We want an electric anchor winch with a bow roller for open fishing and day boats of six to seven metres. Their owners mostly go out alone, and hauling by hand over the bow is where they get hurt. These boats have no rope locker, so the winch has to keep its own rope. Plan on 10,000 a year, sold at a middling price: not the cheapest on the shelf, but no luxury either.

It should handle anchors up to 18 kg on at least 25 m of the 5 mm braided nylon our dealers stock (it breaks at 3.1 kN), and bring 25 m in within two minutes. Supply is the boat's 12 V battery through a 13 mm twin cable, and normal hauling should stay under 15 A. The anchor goes down under control, not in free fall. Let go of the switch, or lose the battery, and it stays where it is, with up to 500 N on the rope. At anchor the boat lies to a cleat, not to the winch. People will hold the switch down with the anchor home or stuck under a rock, and that mustn't break anything or cook the motor.

The winch has to fit a space 300 mm wide, 260 mm front to back and 190 mm high, not counting the cable, and bolt down with M8 bolts. Winch, rope and roller together should weigh no more than 9 kg. It lives on an open foredeck in sun and salt spray. The rope must stay on the roller when the bow swings, you should be able to see it come in at night, and ideally the anchor comes home without anyone reaching over the bow.

**Design reasoning**

**What the anchor asks of the drive**

An 18 kg anchor pulls 177 N. The worst moment is the last metre, when the drum is full and the rope's lever is longest. The other worst case is a stuck anchor: the lever is then short, so the same drum torque gives the highest pull. Rope storage, holding and overload therefore have to be settled together.

**Rope on the drum**

The barrel is 42 mm across, with 90 mm between the flanges, so 18 turns fit in a layer. Six layers hold 18 × 6 × π × 72 mm = 24.4 m and miss the 25 m. Seven hold 18 × 7 × π × 77 mm = 30.5 m and build up to 112 mm. Flanges of 127 mm leave 7.5 mm above the rope.

The outer layer's lever is 53.5 mm, so the anchor needs 177 × 0.0535 = 9.5 N m. A 100 W motor rated at 0.3 N m gives 12 N m through 48:1 at 83% efficiency.

**Options weighed**

| Choice | Option | At the brief's limits | Result |
|---|---|---|---|
| Holding | Self-locking worm, about 45% efficient | 9.5 / (48 × 0.45) = 0.44 N m at the motor, over 15 A | Out |
| | Electric brake | Once released, only the motor checks the anchor | Out |
| | Spur gears and a load-operated brake | Holds without power, controls lowering | Chosen |
| Overload | Let the motor stall | 1.5 × 48 × 0.83 = 60 N m, 2,540 N on the bare drum; a snatch loads the gears up to the rope's break | Out |
| | Slip clutch | 38 N m, for a snatch too | Chosen |
| Reduction | Two stages of about 7:1 | A 16-tooth, module 1.5 pinion needs a 167 mm wheel, which would set the winch's height | Out |
| | Three stages, 4 × 3 × 4 | Largest wheel 96 mm on its pitch circle | Chosen |
| Base and frame | 6 mm sheet | Adds about 2.6 kg and breaks the 9 kg limit | Out |
| | 3 mm sheet | Under 8 kg in all, as modelled | Chosen |

**A brake that the anchor tightens**

The motor drives a wheel that can turn on the brake shaft. Three ramps between wheel and cam collar push the wheel sideways and clamp a ratchet between two linings, with an estimated 140 N for each N m. Lifting, the pack turns and the pawl clicks over. At rest the pawl stops the ratchet, and the anchor's own torque keeps the ramps tight. Lowering, the motor backs the wheel down the ramps and the linings slip, only as fast as the motor runs.

**A clutch behind the brake**

The clutch sits at the shaft's other end, between brake and drum, so it also gives way when the brake is holding. Two disc springs press with 570 N. The slip torque on this shaft is 38 / 12 = 3.2 N m. At the drum it means 38 / 0.0535 = 710 N on the full drum and about 1,600 N on the bare one. Drive and roller are sized for 50 N m: 2,130 N of rope pull, and 3,010 N on the roller, where the rope turns a right angle.

**Keeping the drum between its walls**

The frame is a U with its walls 112 mm apart; gears and brake sit outside them. The drum's skirts run 2.5 mm from the walls, half a rope, so no turn drops in between. Wound rope spreads the flanges with roughly 4 kN (an estimate), so each has a 2.5 mm root radius and 24 ribs. The spindle and pawl pin end flush on the drum's side. A 14 mm hexagon shaft drives the drum over its whole length. A thin guard 1.8 mm behind the flanges keeps slack turns on and water off the motor.

**Over the bow**

Two nylon cones on a brass sleeve lead the rope to a 20 mm waist. A hoop on the same axle encloses the rope and swings 25° as the shank enters. A spacer tube takes the bolt's squeeze, so roller and hoop stay free.

**Pieces, materials and processes at 10,000 a year**

| Pieces | Material | Process and what it asks |
|---|---|---|
| Cover, lens | ASA, PC | Injection moulding: even walls, draft, slides for the cover's side openings |
| Drum | PA6-GF30 | Injection moulding with two slides; cored barrel, hexagon broached |
| Roller halves | PA6 | Injection moulding, straight pull |
| Base, frame, bracket | S235, 3 mm | Progressive die, powder coat; inside bends of 3 mm |
| Hoop, guard | S235, DC01 | Compound die, formed round, powder coat |
| Gears, cam collar, brake disc | Sintered steel | Pressed, zinc flake; gears and collar hardened; straight teeth, no undercuts |
| Clutch discs | Sintered stainless | Pressed; they rub bare |
| Ratchet, pawl | 420 stainless | Blanked, hardened |
| Linings | Phenolic friction compound, good for 250 °C | Hot pressed |
| Shafts | 316 stainless | Turned; flats milled, or hexagon bar |
| Spindle, pawl pin | 316 stainless | Cold headed, riveted |
| Tie rod, spacer; sleeve | 316 stainless; brass | Sawn, the rod drilled and tapped; turned and knurled |
| Pawl spring | 301 stainless | Wire forming |

Bought: sealed motor, switch and 15 A breaker, oil-filled bushes, disc springs, rope, cable gland and fasteners.

**Assembly**

1. Rivet the pins into the frame, press in the bushes and bring the motor in from behind.
2. Bolt frame and guard to the base; add tie rod, pawl spring and pawl.
3. Hold the drum in place, push its shaft through, and fit gear and clips.
4. Build the brake from the right and the clutch from the left, with the intermediate gear put on before the outer clutch disc; set the clutch nut to 38 N m at the drum.
5. Fit and wire breaker and control board, then wind the rope on under tension.
6. Fit the cover with lamp and switch. The roller is a separate assembly.

**Check against the brief**

- **25 m of rope:** met in even layers, 30.5 m. Nothing guides the rope across the drum, so trials must show that 25 m piles up clear of the guard; otherwise a rope guide is needed.
- **25 m within two minutes:** met. About 92 turns at 3,200 / 48 = 67 rpm take 1.4 min.
- **Under 15 A:** met by estimate, about 11 A with roller friction; to be measured.
- **Holds 500 N unpowered:** met with the rope wound the right way, 710 N at the worst layer, provided the clutch nut is reset as its lining wears and the linings are dry. Their grip with grease or spray on them isn't shown; it has to be measured, and the linings shielded if it falls short.
- **Controlled lowering:** missed at the rope's end. Until then the anchor sinks only as fast as the motor runs, but nothing ends the pay-out: the rope then winds on backwards, and the brake doesn't hold it. A feeler on the barrel must cut the lowering while some turns remain; an empty drum can then only be wound the right way. Its arm, its switch and their place beside the wound rope have to be worked out. The model that follows still lacks this feeler and the changes that the points below call for, and all of them hold up its release.
- **Stuck anchor:** open. The clutch slips at about 32 A until the breaker opens; it recloses when cool. How hot motor and clutch get over such cycles has to be worked out from the breaker's trip times. Base and frame may take a set of under 0.1 mm round the rear studs, and need a stiffening plate there. To be tested.
- **Size:** met, 263 × 231 × 164 mm over screw heads and gland.
- **M8 bolts, 13 mm cable:** met; four 9 mm slots and an M20 gland.
- **9 kg:** open. The model is under 8 kg; the feeler, the stiffening plate and the larger hoop, roller and bracket must fit into the 1 kg left, to be weighed once their size is found.
- **Rope stays on the roller:** missed in part. The gap to the hoop is 2 mm, but elsewhere the rims stand 5.5 mm from the cheeks, and a slack 5 mm rope can enter. The hoop may also linger at its upper stop. Its legs must cover the rims all round at the same 2 mm, which moves the stop pins, and need rounded edges, since a rope that leads off sideways rubs on them. A light spring must bring the hoop back.
- **No reaching over the bow:** missed for heavy anchors. The thin waist lets them stop with the eye at the roller, to be tipped in by hand. It must be thick enough for the rope to tip in an 18 kg anchor; trials have to find the size, and roller and bracket grow with it.
- **Seeing the rope at night:** nine LEDs above the window light while the motor runs; brightness to be tested. The lens faces 49° upward, with the rope at the roller about 70° off its axis, and must tip toward it.
- **Sun and salt:** to be tested. The rope window admits spray, so the control board needs a protective lacquer, which the model doesn't specify yet. Bracket and hoop need zinc under their powder coat, since anchor and hoop will wear through it.
- **Price:** not costed.

Also to test: a long, heavy lowering may heat the ratchet to 160–230 °C, so the linings and the adhesive that bonds them are specified for 250 °C. The flanges should spread about 1.2 mm each, and the motor's short leads are unscreened against radio noise.

design.py (build123d, millimetres) builds the pieces and their assembly, and ends with product, the parts list, where each made piece names the folder of its shop programs. Its other words: bodies: what moves as one, the first standing still; joins: how the copies of a body hold; joints: a tree, each at 0 in the pose drawn; stops: copies that meet at the end of a range; couples: gears, screws, belts and cables; followers: pushed along until they touch; springs: their two ends; cables: drawn only; order: each copy with the way it comes from, and how far; show: about six seconds of the product at work; stands: false if it is held, hung or bolted down; mounted: what a wall, door or bench holds; in_place: wound, tied or threaded where it sits; carries: the load of its use; yearly: how many are made in a year; spec: the ratings, loads, sizes and flows of such a product. Part 1 of 2:

FILE: design.py
"""12 V anchor drum winch with a load brake and a slip clutch, and its bow roller."""
from functools import cache
from math import acos, cos, degrees, pi, radians, sin, tan

from build123d import *


# Cover. A vault: half width, height, fall toward the sides, radii of the crown, the front and rear corners and the side edges
WIDTH, DEPTH, WALL = 257, 211, 3
SIDE_LEAN, END_LEAN, CROWN_Y = 4.5, 6.5, -5
SHOULDERS = (WIDTH / 2, 146, 11, 260, 48, 80, 13)
HUMP = (73, 164, 1, 240, 58, 66, 7)
WINDOW, WINDOW_Z, WINDOW_EDGE = (104, 79, 10), 92, 1.2
SLOT_W, SLOT_H = 5, 26
COVER_SCREW_Y, COVER_SCREW_Z = 45, 12
LENS, LENS_AT, LENS_ANGLE = (90, 15, 2.5), (-72.5, 146.5), 131
SPIGOT, SPIGOT_WALL = (86, 11.5, 3.5), 1.5
LEDS, LED_PITCH, LENSLET_R, LENSLET_H = 9, 8.2, 10, 0.6
LABEL, LABEL_R, LABEL_Z = (78, 46, 0.2), 3, 27
SWITCH, SWITCH_X, SWITCH_Z = (28, 12.6, 20), 102, 52  # upright in the rear wall

# Base and frame; places on the walls are (y, z)
SHEET, BEND_R = 3, 3
BEND_OUT = BEND_R + SHEET
BASE_X, BASE_FRONT, BASE_REAR, BASE_R = 118, -98, 91, 3
TONGUE_X, TONGUE_Y = 51, -105
FLANGE_Y, FLANGE_LEG = 60, 16
FLANGE_X = WIDTH / 2 - WALL - BEND_OUT * tan(radians(45 + SIDE_LEAN / 2))
GLAND_D, GLAND_X, GLAND_Z, TAB_W, TAB_H, TAB_Y = 20, 78, 23, 34, 40, 97
DECK_SLOT, DECK_SLOTS = (22, 9), [(x, y) for x in (-102, 102) for y in (-76, 64)]  # for M8 deck bolts, fitted with the cover off
STUDS = [(x, y) for x in (-28, 28) for y in (-68, 2)]
BREAKER_AT, BREAKER_PITCH = (102, 20), 44
COVER_STANDOFF = (5, 7.1, 8)
GROMMET_HOLE, GROMMET_AT = 12.7, (30, 22)
WALL_IN = 56
WALL_OUT = WALL_IN + SHEET
FRAME_FRONT, FRAME_REAR = -96, 91  # the walls follow the cover, and screen gears and board from the window
FRAME_CORNERS, FRAME_R = [(-89, 100), (-64, 132), (38, 132), (70, 109), (FRAME_REAR, 80)], 10
TIE_ANGLE, TIE_D, TIE_THREAD = 25, 10, 11
BOARD, BOARD_AT, BOARD_PITCH, STANDOFF = (76, 64, 1.6), (-36, 62), (68, 56), 16
LAMP_BOARD = (85.5, 11, 1.6)
TERMINAL_PITCH = 9.52
BATTERY_PAD, MOTOR_PAD, SWITCH_PAD, LAMP_PAD, LED_PAD = (-18, -23), (7, -23), (-32.5, 14), (-1.25, 27.5), (39, 2.1)
FLOOR_CLIPS, WALL_CLIPS, CLIP_Z = (58, 0), (50, -10, -70), 48  # along y, they keep the leads off the gears

# Drive, greased, 4 x 3 x 4 = 48 to 1. A stage: module, pinion teeth, wheel teeth
FIRST, SECOND, THIRD = (1, 16, 64), (1.25, 17, 51), (1.5, 16, 64)
SHIFT, BACKLASH = 0.3, 0.15  # in modules
SPREAD = 0.15  # on each centre distance, so that holes 0.3 out of place bind no teeth
MOTOR_D, MOTOR_L, MOTOR_PILOT, MOTOR_PCD, MOTOR_ANGLE, MOTOR_SLOT = 63, 95, 22, 50, -63, 10
MOTOR_SHAFT, MOTOR_FLAT, MOTOR_CLIP, MOTOR_LEADS = 8, 3, (5, 11, 0.7), 8
SHAFT_D, HUB_D, PLAY, FLATS, HEX = 12, 20, 0.1, 10.2, 14
JOURNAL_D = SHAFT_D - PLAY
BUSH, DRUM_BUSH = (SHAFT_D, 16, 20), (HUB_D, 24, 28)  # bore, seat, flange
BUSH_L, BUSH_FLANGE, BUSH_GRIP = 6, 2, 0.05  # short, so that a wall may lean by 0.9 degrees
GROOVE_D, GROOVE_W, CLIP_T = 9, 1.15, 1.1
MOTOR_PINION_W, PINION_W, COMPOUND_W, DRUM_GEAR_W, DRUM_GEAR_HOLES = 10, 11, 7.5, 10, (6, 22, 28)
SPINDLE_D, SPINDLE_L, SPINDLE_COLLAR, SPINDLE_CLIP = 10, 20, (18, 1.6), (8, 16, 1)
PIN_END, RIVET_RIM = 3, 1.3
LINER_D, LINER_L = 12, 15
FLOAT, CLIP_PLAY = 0.5, 0.2
BUSH_X = WALL_OUT + BUSH_FLANGE
FACE_X = BUSH_X + FLOAT
HUB_X = BUSH_X - BUSH_L
COMPOUND_X = -(WALL_OUT + SPINDLE_COLLAR[1] + SPINDLE_L - FLOAT / 2)
DRUM_GEAR_X = -FACE_X - DRUM_GEAR_W
DRUM_SHAFT, DRUM_HEX = (-75.5, 65.5), (DRUM_GEAR_X, HUB_X - FLOAT)
DRUM_GROOVES = (DRUM_GEAR_X - CLIP_PLAY - GROOVE_W, FACE_X)

# Load brake, at the brake shaft's right end
DISC_D, DISC_T, DISC_HUB, LINING_BORE, LINING_T = 40, 5, 18, 24, 2
RATCHET_TEETH, RATCHET_TIP, RATCHET_ROOT, RATCHET_T, TOOTH_R = 16, 25, 21, 3, 0.6
WHEEL_W, WHEEL_HUB, COLLAR_L = 8, 9, 7.5
CAM_D, CAM_RAMPS, CAM_RISE, CAM_LAND, CAM_FREE = 19, 3, 2.5, 0.2, 22.5
CAM_LEAD = CAM_RAMPS * CAM_RISE
PAWL_REACH, PAWL_RISE, PAWL_BACK, PAWL_HUB = 33, 24, 5, 18
PAWL_PIN_D, PAWL_COLLAR_D, PAWL_CLIP = 8, 13, (7, 14, 0.9)
WIRE, COIL_R, COIL_PITCH, COIL_TURNS, COIL_END, HOOK_R, HOOK_L = 0.8, 7.5, 1.3, 5.25, -30, 1.2, 3
RATCHET_X = FACE_X + DISC_T + LINING_T
WHEEL_X = RATCHET_X + RATCHET_T + LINING_T
COLLAR_X = WHEEL_X + WHEEL_HUB + CAM_RISE + CAM_LEAD * CAM_FREE / 360 + COLLAR_L
MOTOR_PINION_X = WHEEL_X - (MOTOR_PINION_W - WHEEL_W) / 2
SPRING_X = WALL_OUT + HOOK_R
SPINDLE = (SPINDLE_D, SPINDLE_L, SPINDLE_COLLAR, SPINDLE_CLIP)
PAWL_PIN = (PAWL_PIN_D, RATCHET_T + 2 * CLIP_PLAY, (PAWL_COLLAR_D, RATCHET_X - CLIP_PLAY - WALL_OUT), PAWL_CLIP)  # its collar carries the spring

# Slip clutch, at its left end
PINION_FLANGE, DISC_SPRING, CLUTCH_WASHER = 3, (10.2, 28, 0.8, 1.25), (10.5, 30, 2.5)
PINION_X = -FACE_X - DISC_T - LINING_T
CLUTCH_X = PINION_X - PINION_FLANGE - PINION_W - DISC_T
THREAD_D, THREAD_PITCH, THREAD_L, STUB_L = 10, 1.5, 17, 20
BRAKE_SHOULDERS = (CLUTCH_X + 1, 88.5)  # each leaves its nut room to take up wear
BRAKE_SHAFT = (BRAKE_SHOULDERS[0] - STUB_L, BRAKE_SHOULDERS[1] + STUB_L)

# Drum and rope: 7 layers of 18 turns hold 30.5 m, and leave 1.5 rope diameters of flange
DRUM_AT, BRAKE_AT = (-28, 76), (46, 76)
BARREL_D, DRUM_D, DRUM_W, BARREL_WALL, FLANGE_T = 42, 127, 90, 3.5, 4
ROPE_D, LAYERS = 5, 7
COIL_D = BARREL_D + 2 * LAYERS * ROPE_D
DRUM_L, FLANGE_BACK = 2 * (HUB_X - FLOAT), DRUM_W / 2 + FLANGE_T
SKIRT_X, SKIRT_T = WALL_IN - ROPE_D / 2, 2.5  # the rims come too near the walls for the rope to drop between
DRUM_RIBS, DRUM_RIB_T, DRUM_WEB_T, DRUM_HUB_T = 24, 2.4, 1.8, 2.5
ROOT_R = ROPE_D / 2  # at each flange's root, since the wound rope spreads the flanges
EYE_R, EYE_T, EYE_L, EYE_ROOM = 8, 3.5, 10, 0.5  # the turns bridge the eye, and leave room round it
GUARD_W, GUARD_T, GUARD_GAP, GUARD_BEND, GUARD_FOOT, GUARD_LEAN, GUARD_TOP = 106, 0.8, 1.8, 1, -8, 21, 85
GUARD_R = DRUM_D / 2 + GUARD_GAP + GUARD_T / 2

# Davit
AXLE_AT = (-287, 53)
CHEEK_IN, CHEEK_R, CHEEK_TIP, CHEEK_TIP_R = 53, 28, 9, 4
DAVIT_FRONT, DAVIT_REAR = -265, -169
SPARE_AT, SPARE_D = (-230, 26), 7
DAVIT_HOLES = [(x, y) for x in (-30, 30) for y in (-232, -188)]  # for M8 deck bolts
HOOP_IN, HOOP_W, HOOP_LEG, HOOP_ANGLE = 49.5, 30, 48, 60
HOOP_TAIL, TAIL_BEND, TAIL_HALF, TAIL_R, KNEE_R = 42, 40, 10, 4, 12  # cranked tails behind the cheeks
HOOP_SWING, STOP_D, STOP_L, STOP_BACK = 25, 8, 4, 7  # each tail swings between two stop pins
ROLLER_D, ROLLER_X, WAIST_X, RIM_T, RIM_W, ROLLER_RIBS = 104, 47.5, 25, 4, 7, 8
SLEEVE_D, SLEEVE_SEAT, SLEEVE_BORE, SLEEVE_L = 20, 18.1, 15.4, 98
SPACER_D, SPACER_WALL, AXLE_HOLE = 15, 2, 10.5

HEX_CORNER, HEX_BEVEL = 0.58, 0.07  # a hexagon's radius over its corners and its chamfer, in widths across the flats
UP = (Align.CENTER, Align.CENTER, Align.MIN)
DOWN = (Align.CENTER, Align.CENTER, Align.MAX)
STANDING = (Align.CENTER, Align.MIN)


def polar(centre, radius, angle):
    return centre[0] + radius * cos(radians(angle)), centre[1] + radius * sin(radians(angle))


def centres(stage):
    return stage[0] * (stage[1] + stage[2]) / 2 + SPREAD


SPAN = BRAKE_AT[0] - DRUM_AT[0]
SPINDLE_ANGLE = 180 + degrees(acos((SPAN**2 + centres(SECOND)**2 - centres(THIRD)**2) / (2 * SPAN * centres(SECOND))))
DRUM_ANGLE = 180 - degrees(acos((SPAN**2 + centres(THIRD)**2 - centres(SECOND)**2) / (2 * SPAN * centres(THIRD))))
SPINDLE_AT = polar(BRAKE_AT, centres(SECOND), SPINDLE_ANGLE)
MOTOR_AT = polar(BRAKE_AT, centres(FIRST), MOTOR_ANGLE)
MOTOR_HOLES = [polar((0, 0), MOTOR_PCD / 2, a) for a in (60, 240)]
MOTOR_SCREWS = [(MOTOR_AT[0] + u, MOTOR_AT[1] + v) for u, v in MOTOR_HOLES]
BOARD_SCREWS = [(BOARD_AT[0] + i * BOARD_PITCH[0] / 2, BOARD_AT[1] + j * BOARD_PITCH[1] / 2) for i in (-1, 1) for j in (-1, 1)]
BREAKER_STUDS = [(BREAKER_AT[0], BREAKER_AT[1] + way * BREAKER_PITCH / 2) for way in (-1, 1)]
PAWL_AT = (BRAKE_AT[0] - PAWL_REACH, BRAKE_AT[1] + PAWL_RISE)
SPRING_LEG = (PAWL_BACK + WIRE / 2 - COIL_R * sin(radians(COIL_END))) / cos(radians(COIL_END))
COIL_START = COIL_END - 360 * COIL_TURNS
SPRING_HOLE = polar(polar(polar(PAWL_AT, COIL_R, COIL_START), SPRING_LEG, COIL_START - 90), (SHEET - WIRE) / 2, 90)
TIE_AT = polar(DRUM_AT, GUARD_R + GUARD_T / 2 + CLIP_PLAY + TIE_D / 2, TIE_ANGLE)  # it backs the guard
GUARD_Z = 2 * SHEET + GUARD_T / 2
GUARD_TANGENT = polar(DRUM_AT, GUARD_R, -GUARD_LEAN)
GUARD_HEEL = (GUARD_TANGENT[0] - (GUARD_TANGENT[1] - GUARD_Z) * tan(radians(GUARD_LEAN)), GUARD_Z)
GUARD_STUDS = STUDS[1::2]
TAIL_EDGES = {way: (polar((0, 0), HOOP_W / 2 / cos(radians(TAIL_BEND / 2)), 180 + TAIL_BEND / 2 + way * 90),
                    polar((0, 0), HOOP_TAIL, 180 + TAIL_BEND + way * TAIL_HALF)) for way in (-1, 1)}
WALL_HOLES = {
    -1: [(TIE_AT, 5.5)],
    1: [(TIE_AT, 5.5), (SPRING_HOLE, SHEET), (MOTOR_AT, MOTOR_PILOT + 0.2), (GROMMET_AT, GROMMET_HOLE),
        *[(p, 5.5) for p in MOTOR_SCREWS], *[(p, 4.2) for p in BOARD_SCREWS]],
}
RIVET_HOLES = {-1: (SPINDLE_AT, SPINDLE_D), 1: (PAWL_AT, PAWL_PIN_D)}  # countersunk on the drum's side
BUSH_SEATS = {-1: [(DRUM_AT, DRUM_BUSH[1]), (BRAKE_AT, BUSH[1])], 1: [(DRUM_AT, BUSH[1]), (BRAKE_AT, BUSH[1])]}


def at(x, place, way=1, spin=0):
    """A place whose z runs across the winch, toward +x or -x."""
    return Plane((x, *place), (0, 1, 0), (way, 0, 0)).location * Rot(0, 0, spin)


def end_wall(way, z):
    """The cover's front (-1) or rear (1) face at a height."""
    lean = radians(END_LEAN)
    return Plane((0, way * (DEPTH / 2 - z * tan(lean)), z), (-way, 0, 0), (0, way * cos(lean), sin(lean)))


def side_wall(way, y, z):
    lean = radians(SIDE_LEAN)
    return Plane((way * (WIDTH / 2 - z * tan(lean)), y, z), (0, 1, 0), (way * cos(lean), 0, sin(lean)))


COVER_SCREWS = [side_wall(way, y, COVER_SCREW_Z) for way in (1, -1) for y in (-COVER_SCREW_Y, COVER_SCREW_Y)]
SWITCH_SEAT = Plane(Pos(X=SWITCH_X) * end_wall(1, SWITCH_Z).location * Rot(0, 0, 90))


# ---- Cover and lamp

@cache
def vault(sizes, inset):
    half, top, fall, crown, front, rear, edge = sizes
    radius = crown - inset
    with BuildPart() as body:
        with BuildSketch(Plane((0, CROWN_Y, top - crown), (1, 0, 0), (0, 1, 0))):
            with BuildLine():
                ThreePointArc((-half, radius - fall), (0, radius), (half, radius - fall))
                Polyline((half, radius - fall), (half, 0), (-half, 0), (-half, radius - fall))
            make_face()
        revolve(axis=Axis((0, CROWN_Y, top - crown), (1, 0, 0)))
        with BuildSketch(Plane.YZ):
            Trapezoid(DEPTH - 2 * inset, top + 5, 90 - END_LEAN, align=STANDING)
        extrude(amount=WIDTH, both=True, mode=Mode.INTERSECT)
        for way, corner in ((-1, front), (1, rear)):
            fillet(min(body.edges(), key=lambda e: (e.center() - (0, way * DEPTH / 2, top)).length), corner - inset)
        with BuildSketch(Plane.XZ):
            Trapezoid(2 * (half - inset), top + 5, 90 - SIDE_LEAN, align=STANDING)
        extrude(amount=DEPTH, both=True, mode=Mode.INTERSECT)
        fillet([e for e in body.edges() if abs(e.center().X) > 1 and e.center().Z > 1], edge - inset)
    return body.part


@cache
def cover_body(inset):
    return vault(SHOULDERS, inset) + vault(HUMP, inset)


@cache
def lens_seat():
    """A flat on the hump's front corner."""
    return Plane((0, *LENS_AT), (1, 0, 0), (0, *polar((0, 0), 1, LENS_ANGLE)))


def cover_openings():
    """What goes through the cover's walls, by the way in which it is drawn out."""
    with BuildPart() as front:
        with BuildSketch(Plane.XZ.offset(70)):
            with Locations((0, WINDOW_Z)):
                RectangleRounded(*WINDOW)
        extrude(amount=70, taper=-0.6)
        with BuildSketch(Plane.XZ.offset(97)):
            with GridLocations(2 * CHEEK_IN + SHEET, 0, 2, 1):
                Rectangle(SLOT_W, 2 * SLOT_H)
            Rectangle(2 * CHEEK_IN + SHEET, 2 * (SHEET + FLOAT))
        extrude(amount=43)
    with BuildPart() as rear:  # switch and battery cable
        with BuildSketch(Plane.XZ.offset(-88)):
            with Locations((SWITCH_X, SWITCH_Z - 0.15)):
                Rectangle(SWITCH[1] + 0.3, SWITCH[0] + 0.5)
            with Locations((GLAND_X, 0)):
                SlotCenterToCenter(2 * GLAND_Z, GLAND_D + 9, rotation=90)
        extrude(amount=-52)
    openings = {"-Y": front.part, "+Y": rear.part}
    for name, way in (("+X", 1), ("-X", -1)):
        with BuildPart() as side:
            with BuildSketch(Plane.YZ.offset(way * (WIDTH / 2 - 2 * WALL))):
                with Locations((-COVER_SCREW_Y, COVER_SCREW_Z), (COVER_SCREW_Y, COVER_SCREW_Z)):
                    Circle(3)
            extrude(amount=way * 40)
        openings[name] = side.part
    return openings


def lens_openings():
    """The lens's recess, and the opening for its spigot."""
    seat = lens_seat()
    with BuildPart(seat) as recess:
        Box(LENS[0] + 0.4, 2 * LENS[1], WALL, align=UP)
    with BuildPart(seat) as opening:
        Box(SPIGOT[0] + 0.3, SPIGOT[1] + 0.3, WALL + 1, align=DOWN)
    return recess.part, opening.part


def make_cover():
    body, cuts = cover_body(0), [cover_body(WALL), *cover_openings().values(), *lens_openings()]
    with BuildPart() as cover:
        add(body)
        for cut in cuts:
            add(cut, mode=Mode.SUBTRACT)
        window = cover.edges().filter_by_position(Axis.Z, WINDOW_Z - WINDOW[1] / 2 - 1, WINDOW_Z + WINDOW[1] / 2 + 1)
        window = window.filter_by(lambda e: abs(e.center().X) < WINDOW[0] / 2 + 1 and e.center().Y < 0)
        fillet([e for e in window if cuts[1].distance_to(e.center()) < 0.01 < cuts[0].distance_to(e.center()) - WALL + 0.2], WINDOW_EDGE)
    return cover.part


def make_lens():
    with BuildPart() as lens:
        with BuildSketch():
            RectangleRounded(*LENS[:2], 1.5)
        extrude(amount=LENS[2], taper=3)
        fillet(lens.edges().group_by(Axis.Z)[-1], 0.8)
        with BuildSketch(Plane.XY.reverse()):  # spigot
            RectangleRounded(*SPIGOT[:2], 1)
        extrude(amount=SPIGOT[2], taper=1)
        with BuildSketch(Plane.XY.offset(-SPIGOT[2])):
            RectangleRounded(SPIGOT[0] - 2 * SPIGOT_WALL, SPIGOT[1] - 2 * SPIGOT_WALL, 0.5)
        extrude(amount=SPIGOT[2], taper=1, mode=Mode.SUBTRACT)
        with Locations((0, 0, -LENSLET_H)), GridLocations(LED_PITCH, 0, LEDS, 1):  # a lenslet over each LED
            Sphere(LENSLET_R, arc_size2=-66, align=UP)
    return lens.part


def make_label():
    with BuildPart() as label:
        with BuildSketch():
            RectangleRounded(*LABEL[:2], LABEL_R)
        extrude(amount=LABEL[2])
    return label.part


def make_lamp_board():
    with BuildPart() as board:
        Box(*LAMP_BOARD, align=UP)
    return board.part


def make_control_board():
    with BuildPart() as board:
        Box(*BOARD, align=UP)
        with GridLocations(*BOARD_PITCH, 2, 2):
            Hole(3.2 / 2)
    return board.part


# ---- Base and frame

def bent_edge(start, leg, angle=90):
    """The section of a floor that runs out to start and there bends up into a leg."""
    centre = (start, BEND_OUT)
    outer, inner = polar(centre, BEND_OUT, angle - 90), polar(centre, BEND_R, angle - 90)
    with BuildSketch() as section:
        with BuildLine():
            Polyline((start, 0), (0, 0), (0, SHEET), (start, SHEET))
            CenterArc(centre, BEND_OUT, -90, angle)
            CenterArc(centre, BEND_R, -90, angle)
            Polyline(outer, polar(outer, leg, angle), polar(inner, leg, angle), inner)
        make_face()
    return section.sketch


def make_base():
    flange = Plane.XZ * bent_edge(FLANGE_X, FLANGE_LEG, 90 + SIDE_LEAN)
    tab = Plane.YZ.offset(GLAND_X) * bent_edge(TAB_Y - BEND_OUT, TAB_H - BEND_OUT)
    with BuildPart() as base:
        extrude(flange, amount=FLANGE_Y, both=True)
        mirror(about=Plane.YZ)
        with BuildSketch():
            with Locations((0, BASE_FRONT)):
                RectangleRounded(2 * BASE_X, BASE_REAR - BASE_FRONT, BASE_R, align=STANDING)
            with Locations((0, TONGUE_Y)):
                Rectangle(2 * TONGUE_X, 20, align=STANDING)
        extrude(amount=SHEET)
        extrude(tab, amount=TAB_W / 2, both=True)
        with BuildSketch():
            with Locations(DECK_SLOTS):
                SlotOverall(*DECK_SLOT, rotation=90)
            with Locations(STUDS):
                Circle(6 / 2)
            with Locations(BREAKER_STUDS):
                Circle(4 / 2)
        extrude(amount=SHEET, mode=Mode.SUBTRACT)
        with Locations(Location((GLAND_X, TAB_Y, GLAND_Z), (-90, 0, 0))):
            Hole((GLAND_D + 0.5) / 2, SHEET)
        with Locations(*COVER_SCREWS):
            Hole(COVER_STANDOFF[1] / 2, WALL + SHEET + 1)
    return base.part


def make_frame():
    floor = Pos(0, FRAME_FRONT, SHEET) * (Plane.XZ * bent_edge(WALL_IN - BEND_R, 1))
    with BuildPart() as frame:
        extrude(floor, amount=FRAME_REAR - FRAME_FRONT, dir=(0, 1, 0))
        with BuildSketch(Plane.YZ.offset(WALL_IN)) as wall:
            Polygon((FRAME_REAR, SHEET + BEND_OUT), *FRAME_CORNERS[::-1], (FRAME_FRONT, SHEET + BEND_OUT), align=None)
            fillet(wall.vertices().sort_by(Axis.Y)[2:], FRAME_R)
        extrude(amount=SHEET)
        mirror(about=Plane.YZ)
        for way, holes in WALL_HOLES.items():
            for place, d in holes + BUSH_SEATS[way]:
                with Locations(at(way * WALL_OUT, place, way)):
                    Hole(d / 2, SHEET)
        for way, (place, d) in RIVET_HOLES.items():
            with Locations(at(way * WALL_IN, place, -way)):
                CounterSinkHole(d / 2, d / 2 + RIVET_RIM, SHEET, 90)
        with Locations(at(WALL_IN, MOTOR_AT)):  # the motor's shaft comes in through this slot
            Box(MOTOR_D, MOTOR_SLOT, SHEET, align=(Align.MIN, Align.CENTER, Align.MIN), mode=Mode.SUBTRACT)
        with Locations(STUDS):
            Hole(6.6 / 2)
    return frame.part

def make_tie_rod():
    with BuildPart() as rod:
        Cylinder(TIE_D / 2, 2 * WALL_IN)
        with Locations(Plane.XY.offset(WALL_IN), Plane.XY.reverse().offset(WALL_IN)):
            Hole(5 / 2, TIE_THREAD)
            Hole(4.2 / 2, TIE_THREAD + 3)
    return rod.part

def make_guard():
    """It keeps slack turns on the drum, and the rope's water off the motor."""
    with BuildPart() as guard:
        with BuildSketch(Plane.YZ):
            with BuildLine():
                FilletPolyline((GUARD_FOOT, GUARD_Z), GUARD_HEEL, GUARD_TANGENT, radius=GUARD_BEND + GUARD_T / 2)
                CenterArc(DRUM_AT, GUARD_R, -GUARD_LEAN, GUARD_LEAN + GUARD_TOP)
            trace(line_width=GUARD_T)
        extrude(amount=GUARD_W / 2, both=True)
        with Locations([(*p, GUARD_Z + GUARD_T) for p in GUARD_STUDS]):
            Hole(6.6 / 2, 2 * GUARD_T)
    return guard.part


def rivet_tail(d):
    """How long a pin's tail is before it is set."""
    return (SHEET * d**2 + RIVET_RIM**2 * (2 * d + 4 * RIVET_RIM / 3)) / (d - PLAY)**2


def make_pin(sizes, riveted=True):
    """Its collar stands on a wall. Riveting swells the tail tight in the hole, and sets its head flush, so that the drum's flanges may spread."""
    d, length, (collar, high), clip = sizes
    with BuildPart() as pin:
        Cylinder(collar / 2, high, align=UP)
        Cylinder((d - PLAY) / 2, high + length + PIN_END, align=UP)
        with BuildSketch(Plane.XY.offset(high + length)):
            Circle(d)
            Circle(clip[0] / 2, mode=Mode.SUBTRACT)
        extrude(amount=clip[2] + 0.05, mode=Mode.SUBTRACT)
        if riveted:
            Cylinder(d / 2, SHEET, align=DOWN)
            with Locations((0, 0, -SHEET)):
                Cone(d / 2 + RIVET_RIM, d / 2, RIVET_RIM, align=UP)
        else:
            Cylinder((d - PLAY) / 2, rivet_tail(d), align=DOWN)
    return pin.part


def make_spindle():
    return make_pin(SPINDLE)


def make_pawl_pin():
    return make_pin(PAWL_PIN)


# ---- Gears and shafts

def gear(stage, wheel):
    """The outline of a stage's pinion or wheel: 20 degree involute teeth, one on +x."""
    module, teeth, shift = stage[0], stage[1 + wheel], -SHIFT if wheel else SHIFT
    pitch, pressure = module * teeth / 2, radians(20)
    base, tip, root = pitch * cos(pressure), pitch + module * (1 + shift), pitch - module * (1.25 - shift)
    at_base = (pi / 2 + 2 * shift * tan(pressure) - BACKLASH / 2) / teeth + tan(pressure) - pressure
    start = max(base, root + module / 4)
    radii = [start + (tip - start) * f for f in (0, 0.1, 0.35, 0.65, 1)]
    flank = [(r, degrees(at_base - tan(acos(base / r)) + acos(base / r))) for r in radii]
    step = 360 / teeth
    falling = [polar((0, 0), r, half) for r, half in flank]
    rising = [polar((0, 0), r, step - half) for r, half in flank]
    with BuildLine() as tooth:
        ThreePointArc(polar((0, 0), tip, -flank[-1][1]), (tip, 0), falling[-1])
        ThreePointArc(falling[0], polar((0, 0), root, step / 2), rising[0])
        for points in (falling[:3], falling[2:], rising[:3], rising[2:]):
            ThreePointArc(points)
    return Face(Wire([edge.rotate(Axis.Z, k * step) for k in range(teeth) for edge in tooth.edges()]))


def flatted_bore():
    with BuildSketch() as bore:
        Circle(SHAFT_D / 2)
        Rectangle(FLATS + 0.05, SHAFT_D + 1, mode=Mode.INTERSECT)
    return bore.sketch


def make_motor_pinion():
    teeth = gear(FIRST, False)
    with BuildPart() as pinion:
        extrude(teeth, amount=MOTOR_PINION_W, dir=(0, 0, 1))
        with BuildSketch():  # slides on the motor's 8 h6 D shaft
            Circle((MOTOR_SHAFT + PLAY) / 2)
            split(bisect_by=Plane.YZ.offset(MOTOR_FLAT + PLAY / 2), keep=Keep.BOTTOM)
        extrude(amount=MOTOR_PINION_W, mode=Mode.SUBTRACT)
    return pinion.part


def face_cam(base):
    """A hub that ends in right-handed ramps, which rise from base to a step each."""
    helix = Helix(CAM_LEAD, CAM_RISE, CAM_D / 2, center=(0, 0, base))
    with BuildPart() as gap:
        with BuildSketch(Plane.XZ), Locations((CAM_D / 2 - 2, base)):
            Rectangle(7, CAM_RISE + 1, align=STANDING)
        sweep(path=helix, is_frenet=True)
    with BuildPart() as hub:
        Cylinder(CAM_D / 2, base + CAM_RISE - CAM_LAND, align=UP)
        Hole(FLATS / 2 - 0.5)
        for k in range(CAM_RAMPS):
            add(gap.part, rotation=(0, 0, k * 360 / CAM_RAMPS), mode=Mode.SUBTRACT)
    return hub.part


def make_brake_wheel():
    """Lifting, and the hanging anchor, ramp it off the cam collar against the linings (140 N for each N m). The ramps rise at 9 degrees,
    so that two thirds of that torque free it. With slack rope it turns on until its steps meet the collar's, and drive the shaft."""
    teeth, hub = gear(FIRST, True), face_cam(WHEEL_HUB)
    with BuildPart() as wheel:
        extrude(teeth, amount=WHEEL_W, dir=(0, 0, 1))
        add(hub)
        Hole(SHAFT_D / 2)
    return wheel.part


def make_cam_collar():
    hub, bore = face_cam(COLLAR_L), flatted_bore()
    with BuildPart() as collar:
        add(hub)
        extrude(bore, amount=COLLAR_L + CAM_RISE, mode=Mode.SUBTRACT)
    return collar.part


def make_brake_pinion():
    """It drives through the lining on its flange, and so has no key."""
    teeth = gear(SECOND, False)
    with BuildPart() as pinion:
        Cylinder(DISC_D / 2, PINION_FLANGE, align=UP)
        extrude(teeth, amount=PINION_FLANGE + PINION_W, dir=(0, 0, 1))
        Hole(SHAFT_D / 2)
    return pinion.part


def make_compound_gear(bore=LINER_D):
    wheel, pinion = gear(SECOND, True), gear(THIRD, False)
    with BuildPart() as compound:
        extrude(wheel, amount=COMPOUND_W, dir=(0, 0, 1))
        extrude(pinion, amount=SPINDLE_L - FLOAT, dir=(0, 0, 1))
        Hole(bore / 2)
    return compound.part


def make_drum_gear(stock=0):
    """Its hub is the drum's left journal, so that the hexagon shaft passes through that bush."""
    teeth, (count, d, radius) = gear(THIRD, True), DRUM_GEAR_HOLES
    with BuildPart() as wheel:
        extrude(teeth, amount=DRUM_GEAR_W, dir=(0, 0, 1))
        Cylinder((HUB_D - PLAY) / 2 + stock, -HUB_X - DRUM_GEAR_X, align=UP)
        with BuildSketch() as bore:
            RegularPolygon((HEX + PLAY) / 2, 6, major_radius=False)
            fillet(bore.vertices(), 0.3)
        extrude(amount=-HUB_X - DRUM_GEAR_X, mode=Mode.SUBTRACT)
        with PolarLocations(radius, count):
            Hole(d / 2)
    return wheel.part


def make_drum_shaft():
    middle = hexagon(HEX, DRUM_HEX[1] - DRUM_HEX[0])
    with BuildPart() as shaft:
        with Locations((0, 0, DRUM_SHAFT[0])):
            Cylinder(JOURNAL_D / 2, DRUM_SHAFT[1] - DRUM_SHAFT[0], align=UP)
        chamfer(shaft.edges().filter_by(GeomType.CIRCLE), 0.5)
        with BuildSketch(*[Plane.XY.offset(z) for z in DRUM_GROOVES]):
            Circle(SHAFT_D)
            Circle(GROOVE_D / 2, mode=Mode.SUBTRACT)
        extrude(amount=GROOVE_W, mode=Mode.SUBTRACT)
        with Locations((0, 0, DRUM_HEX[0])):
            add(middle)
    return shaft.part


def make_brake_shaft():
    left, right = BRAKE_SHAFT
    with BuildPart() as shaft:
        with Locations((0, 0, left)):
            Cylinder(THREAD_D / 2, right - left, align=UP)
        chamfer(shaft.edges().filter_by(GeomType.CIRCLE), 1)
        with Locations((0, 0, BRAKE_SHOULDERS[0])):
            Cylinder(JOURNAL_D / 2, right - left - 2 * STUB_L, align=UP)
        for start, end in ((left, -FACE_X), (FACE_X, right)):
            with Locations((0, 0, start)), GridLocations(FLATS + 2, 0, 2, 1):
                Box(2, SHAFT_D, end - start, align=UP, mode=Mode.SUBTRACT)
    return shaft.part


# ---- Load brake and slip clutch

def ring(bore, outside, length):
    with BuildPart() as piece:
        Cylinder(outside / 2, length, align=UP)
        Hole(bore / 2)
    return piece.part


def make_brake_disc():
    bore, length = flatted_bore(), DISC_T + LINING_T + RATCHET_T  # the hub leaves the linings 2 mm to wear
    with BuildPart() as disc:
        Cylinder(DISC_D / 2, DISC_T, align=UP)
        Cylinder((DISC_HUB - 0.25) / 2, length, align=UP)
        extrude(bore, amount=length, mode=Mode.SUBTRACT)
    return disc.part


def make_friction_washer():
    return ring(LINING_BORE, DISC_D, LINING_T)


def make_clutch_disc():
    """Two of them hold the brake pinion between them, with 570 N from the disc springs."""
    bore = flatted_bore()
    with BuildPart() as disc:
        Cylinder(DISC_D / 2, DISC_T, align=UP)
        extrude(bore, amount=DISC_T, mode=Mode.SUBTRACT)
    return disc.part


def make_ratchet():
    corners = [polar((0, 0), r, k * 360 / RATCHET_TEETH) for k in range(RATCHET_TEETH) for r in (RATCHET_TIP, RATCHET_ROOT)]
    with BuildPart() as ratchet:
        with BuildSketch() as teeth:
            Polygon(*corners, align=None)
            fillet(teeth.vertices(), TOOTH_R)
        extrude(amount=RATCHET_T)
        Hole(DISC_HUB / 2)
    return ratchet.part


def make_pawl():
    tip, toe = PAWL_REACH - 0.15, RATCHET_ROOT - PAWL_RISE
    with BuildPart() as pawl:
        with BuildSketch() as arm:
            Polygon((0, -PAWL_BACK), (tip - 11, 0.5), (tip, toe), (tip, PAWL_BACK - 3), (tip - 8, PAWL_BACK), (0, PAWL_BACK), align=None)
            Circle(PAWL_HUB / 2)
            fillet(arm.vertices().filter_by_position(Axis.X, 1, PAWL_REACH), TOOTH_R)
        extrude(amount=RATCHET_T)
        Hole((PAWL_PIN_D + 0.2) / 2)
    return pawl.part


def spring_path():
    """Hook in the frame, leg, coil round the pawl's hub, leg, hook over the pawl's back."""
    coil = Helix(COIL_PITCH, COIL_PITCH * COIL_TURNS, COIL_R).rotate(Axis.Z, COIL_START)
    with BuildLine() as path:
        add(coil)
        for end, way, angle in ((0, -1, COIL_START), (1, 1, COIL_END)):
            knee = coil @ end + polar((0, 0), SPRING_LEG, angle + way * 90)
            FilletPolyline(coil @ end, knee, knee + (0, 0, way * (HOOK_L + HOOK_R)), radius=HOOK_R)
    return path.wire()


def make_pawl_spring():
    path = spring_path()
    with BuildPart() as spring:
        with BuildSketch(Plane(path @ 0, z_dir=path % 0)):
            Circle(WIRE / 2)
        sweep(path=path)
    return spring.part


# ---- Drum and rope

def rope_eye(room=0):
    """An arch in the corner between barrel and flange; a stopper knot holds the rope's end in it."""
    with BuildPart() as eye:
        with BuildSketch(Plane((0, BARREL_D / 2, -DRUM_W / 2), (0, 1, 0), (1, 0, 0))):
            Circle(EYE_R + EYE_T + room)
            Circle(EYE_R - room, mode=Mode.SUBTRACT)
            with Locations((-1.5, -1.5)):
                Rectangle(BARREL_D, BARREL_D, align=Align.MIN, mode=Mode.INTERSECT)
        extrude(amount=EYE_L / 2 + room, taper=1)
        mirror(about=Plane.YZ)
    return eye.part


def make_drum(broached=True):
    barrel, rim, inner, outer, end, eye = BARREL_D / 2, DRUM_D / 2, DRUM_W / 2, FLANGE_BACK, DRUM_L / 2, rope_eye()
    with BuildPart() as drum:
        with BuildSketch(Plane.XZ) as section:
            Polygon((0, 0), (barrel, 0), (barrel, inner), (rim, inner + 1), (rim, outer), (rim - 0.1, SKIRT_X), (rim - SKIRT_T + 0.1, SKIRT_X),
                    (rim - SKIRT_T, outer), (barrel, outer), (barrel - 0.1, end), (0, end), align=None)
            fillet(section.vertices().sort_by_distance((barrel, inner))[0], ROOT_R)
        revolve(axis=Axis.Z)
        with BuildSketch(Plane.XY.offset(outer)), PolarLocations((barrel + rim) / 2 - 1, DRUM_RIBS):  # ribs behind the flanges
            Rectangle(rim - barrel, DRUM_RIB_T)
        extrude(amount=SKIRT_X - outer, taper=0.6)
        with BuildSketch(Plane.XY.offset(end).reverse()):  # the barrel is cored between six webs
            Circle(barrel - BARREL_WALL)
            RegularPolygon(HEX / 2 + DRUM_HUB_T, 6, major_radius=False, mode=Mode.SUBTRACT)
            with PolarLocations(0, 3, 0, 180):
                Rectangle(BARREL_D, DRUM_WEB_T, mode=Mode.SUBTRACT)
        extrude(amount=end - BARREL_WALL / 2, taper=0.6, mode=Mode.SUBTRACT)
        with BuildSketch(Plane.XY.offset(end).reverse()):  # the shaft drives over the whole length
            RegularPolygon((HEX + PLAY if broached else HEX) / 2, 6, major_radius=False)
        extrude(amount=end, taper=0 if broached else 0.6, mode=Mode.SUBTRACT)
        mirror(about=Plane.XY)
        add(eye)
    return drum.part


def make_rope():
    """The turns on the drum, and the end that is rove through its eye."""
    turn, eye = Helix(ROPE_D, ROPE_D, (COIL_D - ROPE_D) / 2).edge(), rope_eye(EYE_ROOM)
    path = Wire([Pos(Z=(k + 0.5) * ROPE_D - DRUM_W / 2) * turn for k in range(DRUM_W // ROPE_D - 1)])
    with BuildPart() as rope:
        with BuildSketch(Plane(path @ 0, z_dir=path % 0)):
            Circle((ROPE_D - 0.1) / 2)
        sweep(path=path, is_frenet=True)
        Cylinder(COIL_D / 2 - 1.6, DRUM_W, rotation=(0, 0, 90))
        Hole(BARREL_D / 2)
        fillet(rope.edges(Select.LAST).filter_by(GeomType.CIRCLE), ROOT_R)
        add(eye, mode=Mode.SUBTRACT)
    return rope.part


# ---- Davit

def cheek_outline():
    """A cheek above its bend, in (y, z)."""
    def touch(point, side):
        reach = Vector(point) - Vector(AXLE_AT)
        return Vector(AXLE_AT) + reach.normalized().rotate(Axis.Z, side * degrees(acos(CHEEK_R / reach.length))) * CHEEK_R

    foot, tip = (DAVIT_FRONT, BEND_OUT), (DAVIT_REAR, CHEEK_TIP)
    with BuildSketch() as cheek:
        with BuildLine():
            Polyline(touch(foot, -1), foot, (DAVIT_REAR, BEND_OUT), tip, touch(tip, 1))
            ThreePointArc(touch(tip, 1), polar(AXLE_AT, CHEEK_R, 145), touch(foot, -1))
        make_face()
        fillet(cheek.vertices().sort_by_distance(tip)[0], CHEEK_TIP_R)
    return cheek.sketch


def make_bracket():
    floor = Plane.XZ.offset(-DAVIT_FRONT) * bent_edge(CHEEK_IN - BEND_R, 1)
    cheek = Plane.YZ.offset(CHEEK_IN) * cheek_outline()
    with BuildPart() as bracket:
        extrude(floor, amount=DAVIT_REAR - DAVIT_FRONT, dir=(0, 1, 0))
        extrude(cheek, amount=SHEET, dir=(1, 0, 0))
        mirror(about=Plane.YZ)
        for place, d in ((AXLE_AT, AXLE_HOLE), (SPARE_AT, SPARE_D)):
            with Locations(at(0, place)):
                Hole(d / 2)
        with Locations(DAVIT_HOLES):
            Hole(DECK_SLOT[1] / 2)
    return bracket.part


def make_stop_pin():
    with BuildPart() as pin:
        Cylinder(STOP_D / 2, STOP_L, align=UP)
    return pin.part


def stop_place(way, swing):
    """Where a pin meets the tail's upper (1) or lower (-1) edge, with the hoop swung so far."""
    knee, tip = map(Vector, TAIL_EDGES[way])
    along = (tip - knee).normalized()
    centre = (tip - along * STOP_BACK + along.rotate(Axis.Z, way * 90) * STOP_D / 2).rotate(Axis.Z, 180 - HOOP_ANGLE + swing)
    return AXLE_AT[0] + centre.X, AXLE_AT[1] + centre.Y


def make_hoop():
    """The axle lies on z, and the legs run along x."""
    with BuildPart() as hoop:
        with BuildSketch(Plane.XY.offset(HOOP_IN)) as leg:
            Polygon((HOOP_LEG, HOOP_W / 2), *TAIL_EDGES[-1], *TAIL_EDGES[1][::-1], (HOOP_LEG, -HOOP_W / 2), align=None)
            fillet(leg.vertices().sort_by(Axis.X)[2:4], KNEE_R)
            fillet(leg.vertices().sort_by(Axis.X)[:2], TAIL_R)
            Circle(SLEEVE_BORE / 2, mode=Mode.SUBTRACT)
        extrude(amount=SHEET)
        section = hoop.faces().sort_by(Axis.X)[-1]
        mirror(about=Plane.XY)
        revolve(section, Axis((HOOP_LEG, 0, 0), (0, 1, 0)), 180)
    return hoop.part


def roller_dome():
    """A roller half before it is cored out; its rim lies on z = 0."""
    rim, height, nose = ROLLER_D / 2, ROLLER_X - WAIST_X, SLEEVE_D / 2 + 4
    with BuildPart() as dome:
        with BuildSketch(Plane.XZ):
            with BuildLine():
                Polyline((nose, height), (0, height), (0, 0), (rim - RIM_T / 2, 0))
                ThreePointArc((rim - RIM_T / 2, 0), (rim, RIM_T / 2), (rim - RIM_T / 2, RIM_T))
                Line((rim - RIM_T / 2, RIM_T), (rim - RIM_W + 1, RIM_T))
                RadiusArc((rim - RIM_W + 1, RIM_T), (nose, height), -90)
            make_face()
        revolve(axis=Axis.Z)
    return dome.part


def make_roller_half():
    dome, rim, height, hub = roller_dome(), ROLLER_D / 2, ROLLER_X - WAIST_X, SLEEVE_D / 2 + 1.5
    bore = (SLEEVE_SEAT - 0.1) / 2
    with BuildPart() as hollow:
        with BuildSketch(Plane.XZ):
            with BuildLine():
                Polyline((hub + 2.5, height - 3), (hub + 0.4, height - 3), (hub, 0), (rim - RIM_W, 0))
                RadiusArc((rim - RIM_W, 0), (hub + 2.5, height - 3), -87)
            make_face()
        revolve(axis=Axis.Z)
        with BuildSketch(Plane.XY.offset(height).reverse()), PolarLocations(rim / 2 + 3, ROLLER_RIBS):
            Rectangle(rim - 6, 2.1)
        extrude(amount=height - 2, taper=0.6, mode=Mode.SUBTRACT)
    with BuildPart() as half:
        add(dome)
        add(hollow.part, mode=Mode.SUBTRACT)
        Hole(bore)
        Cone(bore + 0.25, bore, height - 5, align=UP, mode=Mode.SUBTRACT)  # draft behind the seat
    return half.part


def make_sleeve():  # both seats are knurled, since wet nylon swells off a smooth one
    with BuildPart() as sleeve:
        Cylinder(SLEEVE_SEAT / 2, SLEEVE_L)
        chamfer(sleeve.edges().filter_by(GeomType.CIRCLE), 0.5)
        Cylinder(SLEEVE_D / 2, 2 * WAIST_X)
        Hole(SLEEVE_BORE / 2)
    return sleeve.part


def make_spacer():  # takes the bolt's squeeze, so that roller and hoop stay free
    return ring(SPACER_D - 2 * SPACER_WALL, SPACER_D, 2 * CHEEK_IN)


# ---- Bought parts

def make_stud(d, length):  # clinch studs and standoffs have flush heads in the sheet
    with BuildPart() as stud:
        Cylinder(d / 2, length, align=UP)
    return stud.part


def make_pan_screw(d, length):
    head, high = {3: (5.6, 2.4), 4: (8, 3.1), 5: (9.5, 3.7)}[d]
    with BuildPart() as screw:
        Cylinder(head / 2, high, align=UP)
        fillet(screw.edges().sort_by(Axis.Z)[-1], 0.6 * high)
        Cylinder(d / 2, length, align=DOWN)
        with Locations((0, 0, high)), PolarLocations(0, 2, 0, 180):
            Box(0.9 * d, 0.2 * d, high, mode=Mode.SUBTRACT)
    return screw.part


def hexagon(flats, high):
    with BuildPart() as head:
        Cylinder(flats * HEX_CORNER, high, align=UP)
        chamfer(head.edges().filter_by(GeomType.CIRCLE), flats * HEX_BEVEL)
        with BuildSketch():
            RegularPolygon(flats / 2, 6, major_radius=False)
        extrude(amount=high, mode=Mode.INTERSECT)
    return head.part


def make_nut(d, flats, high, collar=0):
    body = hexagon(flats, high)
    with BuildPart() as nut:
        add(body)
        if collar:
            Cylinder(flats * 0.47, high + collar, align=UP)
            fillet(nut.edges().sort_by(Axis.Z)[-1], collar * 0.4)
        Hole(d / 2)
    return nut.part


def make_axle_bolt():
    head = hexagon(16, 6.4)
    with BuildPart() as bolt:
        add(head)
        Cylinder(10 / 2, 130, align=DOWN)
        chamfer(bolt.edges().sort_by(Axis.Z)[0], 0.6)
    return bolt.part


def make_bush(bore, seat, flange):
    with BuildPart() as bush:
        Cylinder((seat + BUSH_GRIP) / 2, BUSH_L, align=UP)
        chamfer(bush.edges().sort_by(Axis.Z)[-1], 0.5)
        Cylinder(flange / 2, BUSH_FLANGE, align=UP)
        Hole(bore / 2)
    return bush.part


def make_clip(groove, outside, thickness):
    with BuildPart() as clip:
        with BuildSketch():
            Circle(outside / 2)
            Circle(groove / 2, mode=Mode.SUBTRACT)
            Rectangle(outside, 0.85 * groove, align=(Align.MIN, Align.CENTER), mode=Mode.SUBTRACT)
        extrude(amount=thickness)
    return clip.part


def make_disc_spring(bore, outside, thickness, high):
    with BuildPart() as spring:
        with BuildSketch(Plane.XZ):
            Polygon((bore / 2, high - thickness), (outside / 2, 0), (outside / 2, thickness), (bore / 2, high), align=None)
        revolve(axis=Axis.Z)
    return spring.part


def make_cable_clip():
    """The leads run along y."""
    with BuildPart() as clip:
        Box(13, 8, 8.5, align=UP)
        Box(10, 8, 7, align=UP, mode=Mode.SUBTRACT)
        Box(19, 19, 1.5, align=UP)
    return clip.part


def make_motor():
    with BuildPart() as motor:
        Cylinder(MOTOR_D / 2, MOTOR_L, align=DOWN)
        fillet(motor.edges().filter_by(GeomType.CIRCLE), 2)
        Cylinder(MOTOR_PILOT / 2, SHEET, align=UP)
        Hole((MOTOR_SHAFT + 0.05) / 2, 20)
        with Locations(MOTOR_HOLES):
            Hole(5 / 2, 9)
        with Locations((0, 0, -MOTOR_L)), GridLocations(0, MOTOR_LEADS, 1, 2):  # the leads' seals
            Cylinder(3, 4, align=DOWN)
    return motor.part

def make_motor_shaft():
    seat, radius = MOTOR_PINION_X - WALL_IN, MOTOR_SHAFT / 2
    with BuildPart() as shaft:
        Cylinder(radius, seat + MOTOR_PINION_W + 3, align=UP)
        Cylinder(radius, 19.9, align=DOWN)
        with Locations((MOTOR_FLAT + 1, 0, seat)):
            Box(2, MOTOR_SHAFT, MOTOR_PINION_W + 3, align=UP, mode=Mode.SUBTRACT)
        with BuildSketch(Plane.XY.offset(seat + MOTOR_PINION_W + CLIP_PLAY)):
            Circle(MOTOR_SHAFT)
            Circle(MOTOR_CLIP[0] / 2, mode=Mode.SUBTRACT)
        extrude(amount=MOTOR_CLIP[2] + 0.05, mode=Mode.SUBTRACT)
    return shaft.part

def make_breaker():
    with BuildPart() as breaker:
        Box(20, 32, 16, align=UP)
        Box(12, BREAKER_PITCH + 10, 2, align=UP)
        with GridLocations(0, BREAKER_PITCH, 1, 2):
            Hole(4.5 / 2)
        with GridLocations(0, 16, 1, 2):
            Box(6.3, 0.8, 24, align=UP)
    return breaker.part


def make_switch():
    length, width, depth = SWITCH
    with BuildPart() as switch:
        Box(length + 4, width + 4, 2, align=UP)
        Box(*SWITCH, align=DOWN)
        with BuildSketch(Plane.XZ):
            Polygon((0, 2), (length / 2 - 2, 2), (length / 2 - 2, 6.5), (0, 4), align=None)
            Polygon((length / 2, -WALL - 6), (length / 2 + 0.8, -WALL), (length / 2, -WALL), align=None)
            mirror(about=Plane.YZ)
        extrude(amount=width / 2 - 1.5, both=True)
        with Locations((0, 0, -depth)), GridLocations(9, 0, 3, 1):
            Box(0.8, 6.3, 8, align=DOWN)
    return switch.part


def make_gland():
    body = hexagon(24, 4)
    with BuildPart() as gland:
        add(body)
        Cylinder(GLAND_D / 2, 10, align=DOWN)
        Cylinder(GLAND_D / 2, 7, align=UP)
        with Locations((0, 0, 7)):
            Cylinder(26 / 2, 21, align=UP)
        fillet(gland.edges().sort_by(Axis.Z)[-1], 4)
        Hole(14 / 2)
    return gland.part


def make_grommet():
    with BuildPart() as grommet:
        Cylinder(14.7 / 2, 1.6, align=UP)
        Cylinder(GROMMET_HOLE / 2, 8.7, align=DOWN)
        with BuildSketch(Plane.XZ):
            with Locations((GROMMET_HOLE / 2 - 0.5, -SHEET)):
                Polygon((0, 0), (0, -5), (1.1, 0), align=None)
            mirror(about=Plane.YZ)
        extrude(amount=1.5, both=True)
        Hole(9.5 / 2)
    return grommet.part


def meshed(spin, angle, teeth, mate):
    """How far a gear is turned to mesh with one that is turned by spin and sees it at angle."""
    return (angle + 180 + 180 / mate - (spin - angle) * teeth / mate) % (360 / mate)


MOTOR_SPIN = meshed(-CAM_FREE, MOTOR_ANGLE, FIRST[2], FIRST[1])
COMPOUND_SPIN = meshed(0, SPINDLE_ANGLE, *SECOND[1:])
DRUM_SPIN = meshed(COMPOUND_SPIN, DRUM_ANGLE, *THIRD[1:])
BOARD_X = WALL_IN + STANDOFF
CHEEK_OUT = CHEEK_IN + SHEET
CLUTCH_NUT_X = CLUTCH_X - 2 * DISC_SPRING[3] - CLUTCH_WASHER[2]
CABLE_CLIPS = [*[Plane((GLAND_X, y, SHEET), (1, 0, 0), (0, 0, 1)) for y in FLOOR_CLIPS],
               *[Plane(side_wall(1, y, CLIP_Z).offset(-WALL * cos(radians(SIDE_LEAN))).location * Rot(180, 0, 90)) for y in WALL_CLIPS]]

if __name__ == "__main__":
    bush, clip, lining, roller_half = make_bush(*BUSH), make_clip(GROOVE_D, 18.5, CLIP_T), make_friction_washer(), make_roller_half()
    clutch_disc, lock_nut = make_clutch_disc(), make_nut(10, 16, 8.4, 3)
    assembly = Compound(children=[
        Location() * make_base(),  # Base-1
        *[Location(p) * make_stud(6, 16) for p in STUDS],  # Stud
        *[Location(p) * make_stud(4, 12) for p in BREAKER_STUDS],  # Breaker stud
        *[p.offset(-WALL).reverse().location * ring(*COVER_STANDOFF) for p in COVER_SCREWS],  # Cover standoff
        Location() * make_frame(),  # Frame-1
        Location() * make_guard(),  # Guard-1
        *[Location((*p, 2 * SHEET + GUARD_T * (p in GUARD_STUDS))) * make_nut(6, 10, 5.2, 1.8) for p in STUDS],  # Frame nut
        at(-BUSH_X, DRUM_AT) * make_bush(*DRUM_BUSH),  # Drum bush-1
        *[at(way * BUSH_X, p, -way) * bush for way, p in ((-1, BRAKE_AT), (1, BRAKE_AT), (1, DRUM_AT))],  # Bush
        at(WALL_OUT, GROMMET_AT) * make_grommet(),  # Grommet-1
        at(0, TIE_AT) * make_tie_rod(),  # Tie rod-1
        *[at(way * WALL_OUT, TIE_AT, way) * make_pan_screw(5, 10) for way in (-1, 1)],  # Tie screw
        at(WALL_IN, MOTOR_AT) * make_motor(),  # Motor-1
        at(WALL_IN, MOTOR_AT, 1, MOTOR_SPIN) * make_motor_shaft(),  # Motor shaft-1
        *[at(WALL_OUT, p) * make_pan_screw(5, 10) for p in MOTOR_SCREWS],  # Motor screw
        at(MOTOR_PINION_X, MOTOR_AT, 1, MOTOR_SPIN) * make_motor_pinion(),  # Motor pinion-1
        at(MOTOR_PINION_X + MOTOR_PINION_W + CLIP_PLAY, MOTOR_AT) * make_clip(*MOTOR_CLIP),  # Motor clip-1
        at(0, BRAKE_AT) * make_brake_shaft(),  # Brake shaft-1
        at(FACE_X, BRAKE_AT) * make_brake_disc(),  # Brake disc-1
        *[at(x, BRAKE_AT) * lining for x in (RATCHET_X - LINING_T, WHEEL_X - LINING_T, PINION_X)],  # Friction washer
        at(RATCHET_X, BRAKE_AT) * make_ratchet(),  # Ratchet-1
        at(WHEEL_X, BRAKE_AT, 1, -CAM_FREE) * make_brake_wheel(),  # Brake wheel-1
        at(COLLAR_X, BRAKE_AT, -1) * make_cam_collar(),  # Cam collar-1
        at(COLLAR_X, BRAKE_AT) * lock_nut,  # Brake nut-1
        at(WALL_OUT, PAWL_AT) * make_pawl_pin(),  # Pawl pin-1
        at(RATCHET_X, PAWL_AT) * make_pawl(),  # Pawl-1
        at(SPRING_X, PAWL_AT) * make_pawl_spring(),  # Pawl spring-1
        at(RATCHET_X + RATCHET_T + CLIP_PLAY, PAWL_AT, 1, -90) * make_clip(*PAWL_CLIP),  # Pawl clip-1
        *[at(x, BRAKE_AT) * clutch_disc for x in (PINION_X + LINING_T, CLUTCH_X)],  # Clutch disc
        at(PINION_X, BRAKE_AT, -1) * make_brake_pinion(),  # Brake pinion-1
        *[at(CLUTCH_X - (1 + way) * DISC_SPRING[3], BRAKE_AT, way) * make_disc_spring(*DISC_SPRING) for way in (-1, 1)],  # Disc spring
        at(CLUTCH_NUT_X, BRAKE_AT) * ring(*CLUTCH_WASHER),  # Clutch washer-1
        at(CLUTCH_NUT_X, BRAKE_AT, -1) * lock_nut,  # Clutch nut-1
        at(-WALL_OUT, SPINDLE_AT, -1) * make_spindle(),  # Spindle-1
        at(COMPOUND_X, SPINDLE_AT, 1, COMPOUND_SPIN) * make_compound_gear(),  # Compound gear-1
        at(COMPOUND_X + (SPINDLE_L - FLOAT - LINER_L) / 2, SPINDLE_AT) * ring(SPINDLE_D, LINER_D + BUSH_GRIP, LINER_L),  # Gear bush-1
        at(COMPOUND_X - FLOAT / 2, SPINDLE_AT, -1) * make_clip(*SPINDLE_CLIP),  # Spindle clip-1
        at(DRUM_GEAR_X, DRUM_AT, 1, DRUM_SPIN) * make_drum_gear(),  # Drum gear-1
        at(0, DRUM_AT, 1, DRUM_SPIN) * make_drum_shaft(),  # Drum shaft-1
        at(0, DRUM_AT, 1, DRUM_SPIN) * make_drum(),  # Drum-1
        at(0, DRUM_AT, 1, DRUM_SPIN) * make_rope(),  # Rope-1
        *[at(x, DRUM_AT) * clip for x in DRUM_GROOVES],  # Clip
        *[at(WALL_IN, p) * ring(3, 4.2, STANDOFF) for p in BOARD_SCREWS],  # Standoff
        at(BOARD_X, BOARD_AT) * make_control_board(),  # Control board-1
        *[at(BOARD_X + BOARD[2], p) * make_pan_screw(3, 6) for p in BOARD_SCREWS],  # Board screw
        Location((*BREAKER_AT, SHEET)) * make_breaker(),  # Breaker-1
        *[Location((*p, SHEET + 2)) * make_nut(4, 7, 3.2, 1.8) for p in BREAKER_STUDS],  # Breaker nut
        Location((GLAND_X, TAB_Y, GLAND_Z), (-90, 0, 0)) * make_gland(),  # Cable gland-1
        Location((GLAND_X, TAB_Y - SHEET, GLAND_Z), (90, 0, 0)) * make_nut(GLAND_D, 26, 6),  # Gland nut-1
        *[p.location * make_cable_clip() for p in CABLE_CLIPS],  # Cable clip
        Location() * make_cover(),  # Cover-1
        *[p.location * make_pan_screw(5, 10) for p in COVER_SCREWS],  # Cover screw
        lens_seat().location * make_lens(),  # Lens-1
        lens_seat().offset(-SPIGOT[2] - LAMP_BOARD[2]).location * make_lamp_board(),  # Lamp board-1
        end_wall(-1, LABEL_Z).location * make_label(),  # Label-1
        SWITCH_SEAT.location * make_switch(),  # Switch-1
        Location() * make_bracket(),  # Bracket-1
        *[at(way * CHEEK_IN, p, -way) * make_stop_pin() for p in (stop_place(1, 0), stop_place(-1, -HOOP_SWING)) for way in (-1, 1)],  # Stop pin
        at(0, AXLE_AT, 1, 180 - HOOP_ANGLE) * make_hoop(),  # Hoop-1
        at(0, AXLE_AT) * make_sleeve(),  # Sleeve-1
        *[at(way * ROLLER_X, AXLE_AT, -way) * roller_half for way in (-1, 1)],  # Roller half
        at(-CHEEK_IN, AXLE_AT) * make_spacer(),  # Spacer-1
        *[at(way * CHEEK_OUT, AXLE_AT, way) * ring(10.5, 20, 2) for way in (-1, 1)],  # Axle washer
        at(-CHEEK_OUT - 2, AXLE_AT, -1) * make_axle_bolt(),  # Axle bolt-1
        at(CHEEK_OUT + 2, AXLE_AT, 1, 15) * lock_nut,  # Axle nut-1
    ])


def made(folder, material, finish, **more):
    return {"folder": folder, "material": material, "finish": finish, **more}


def stainless(name):
    return {"bought": name, "material": "stainless steel 316", "finish": "stainless steel"}


def thread(male, d, pitch, start, end, place=(0, 0)):
    return {"male": male, "d": d, "pitch": pitch, "from": [*place, start], "to": [*place, end]}


def copies(name, count):
    return [f"{name}-{k + 1}" for k in range(count)]
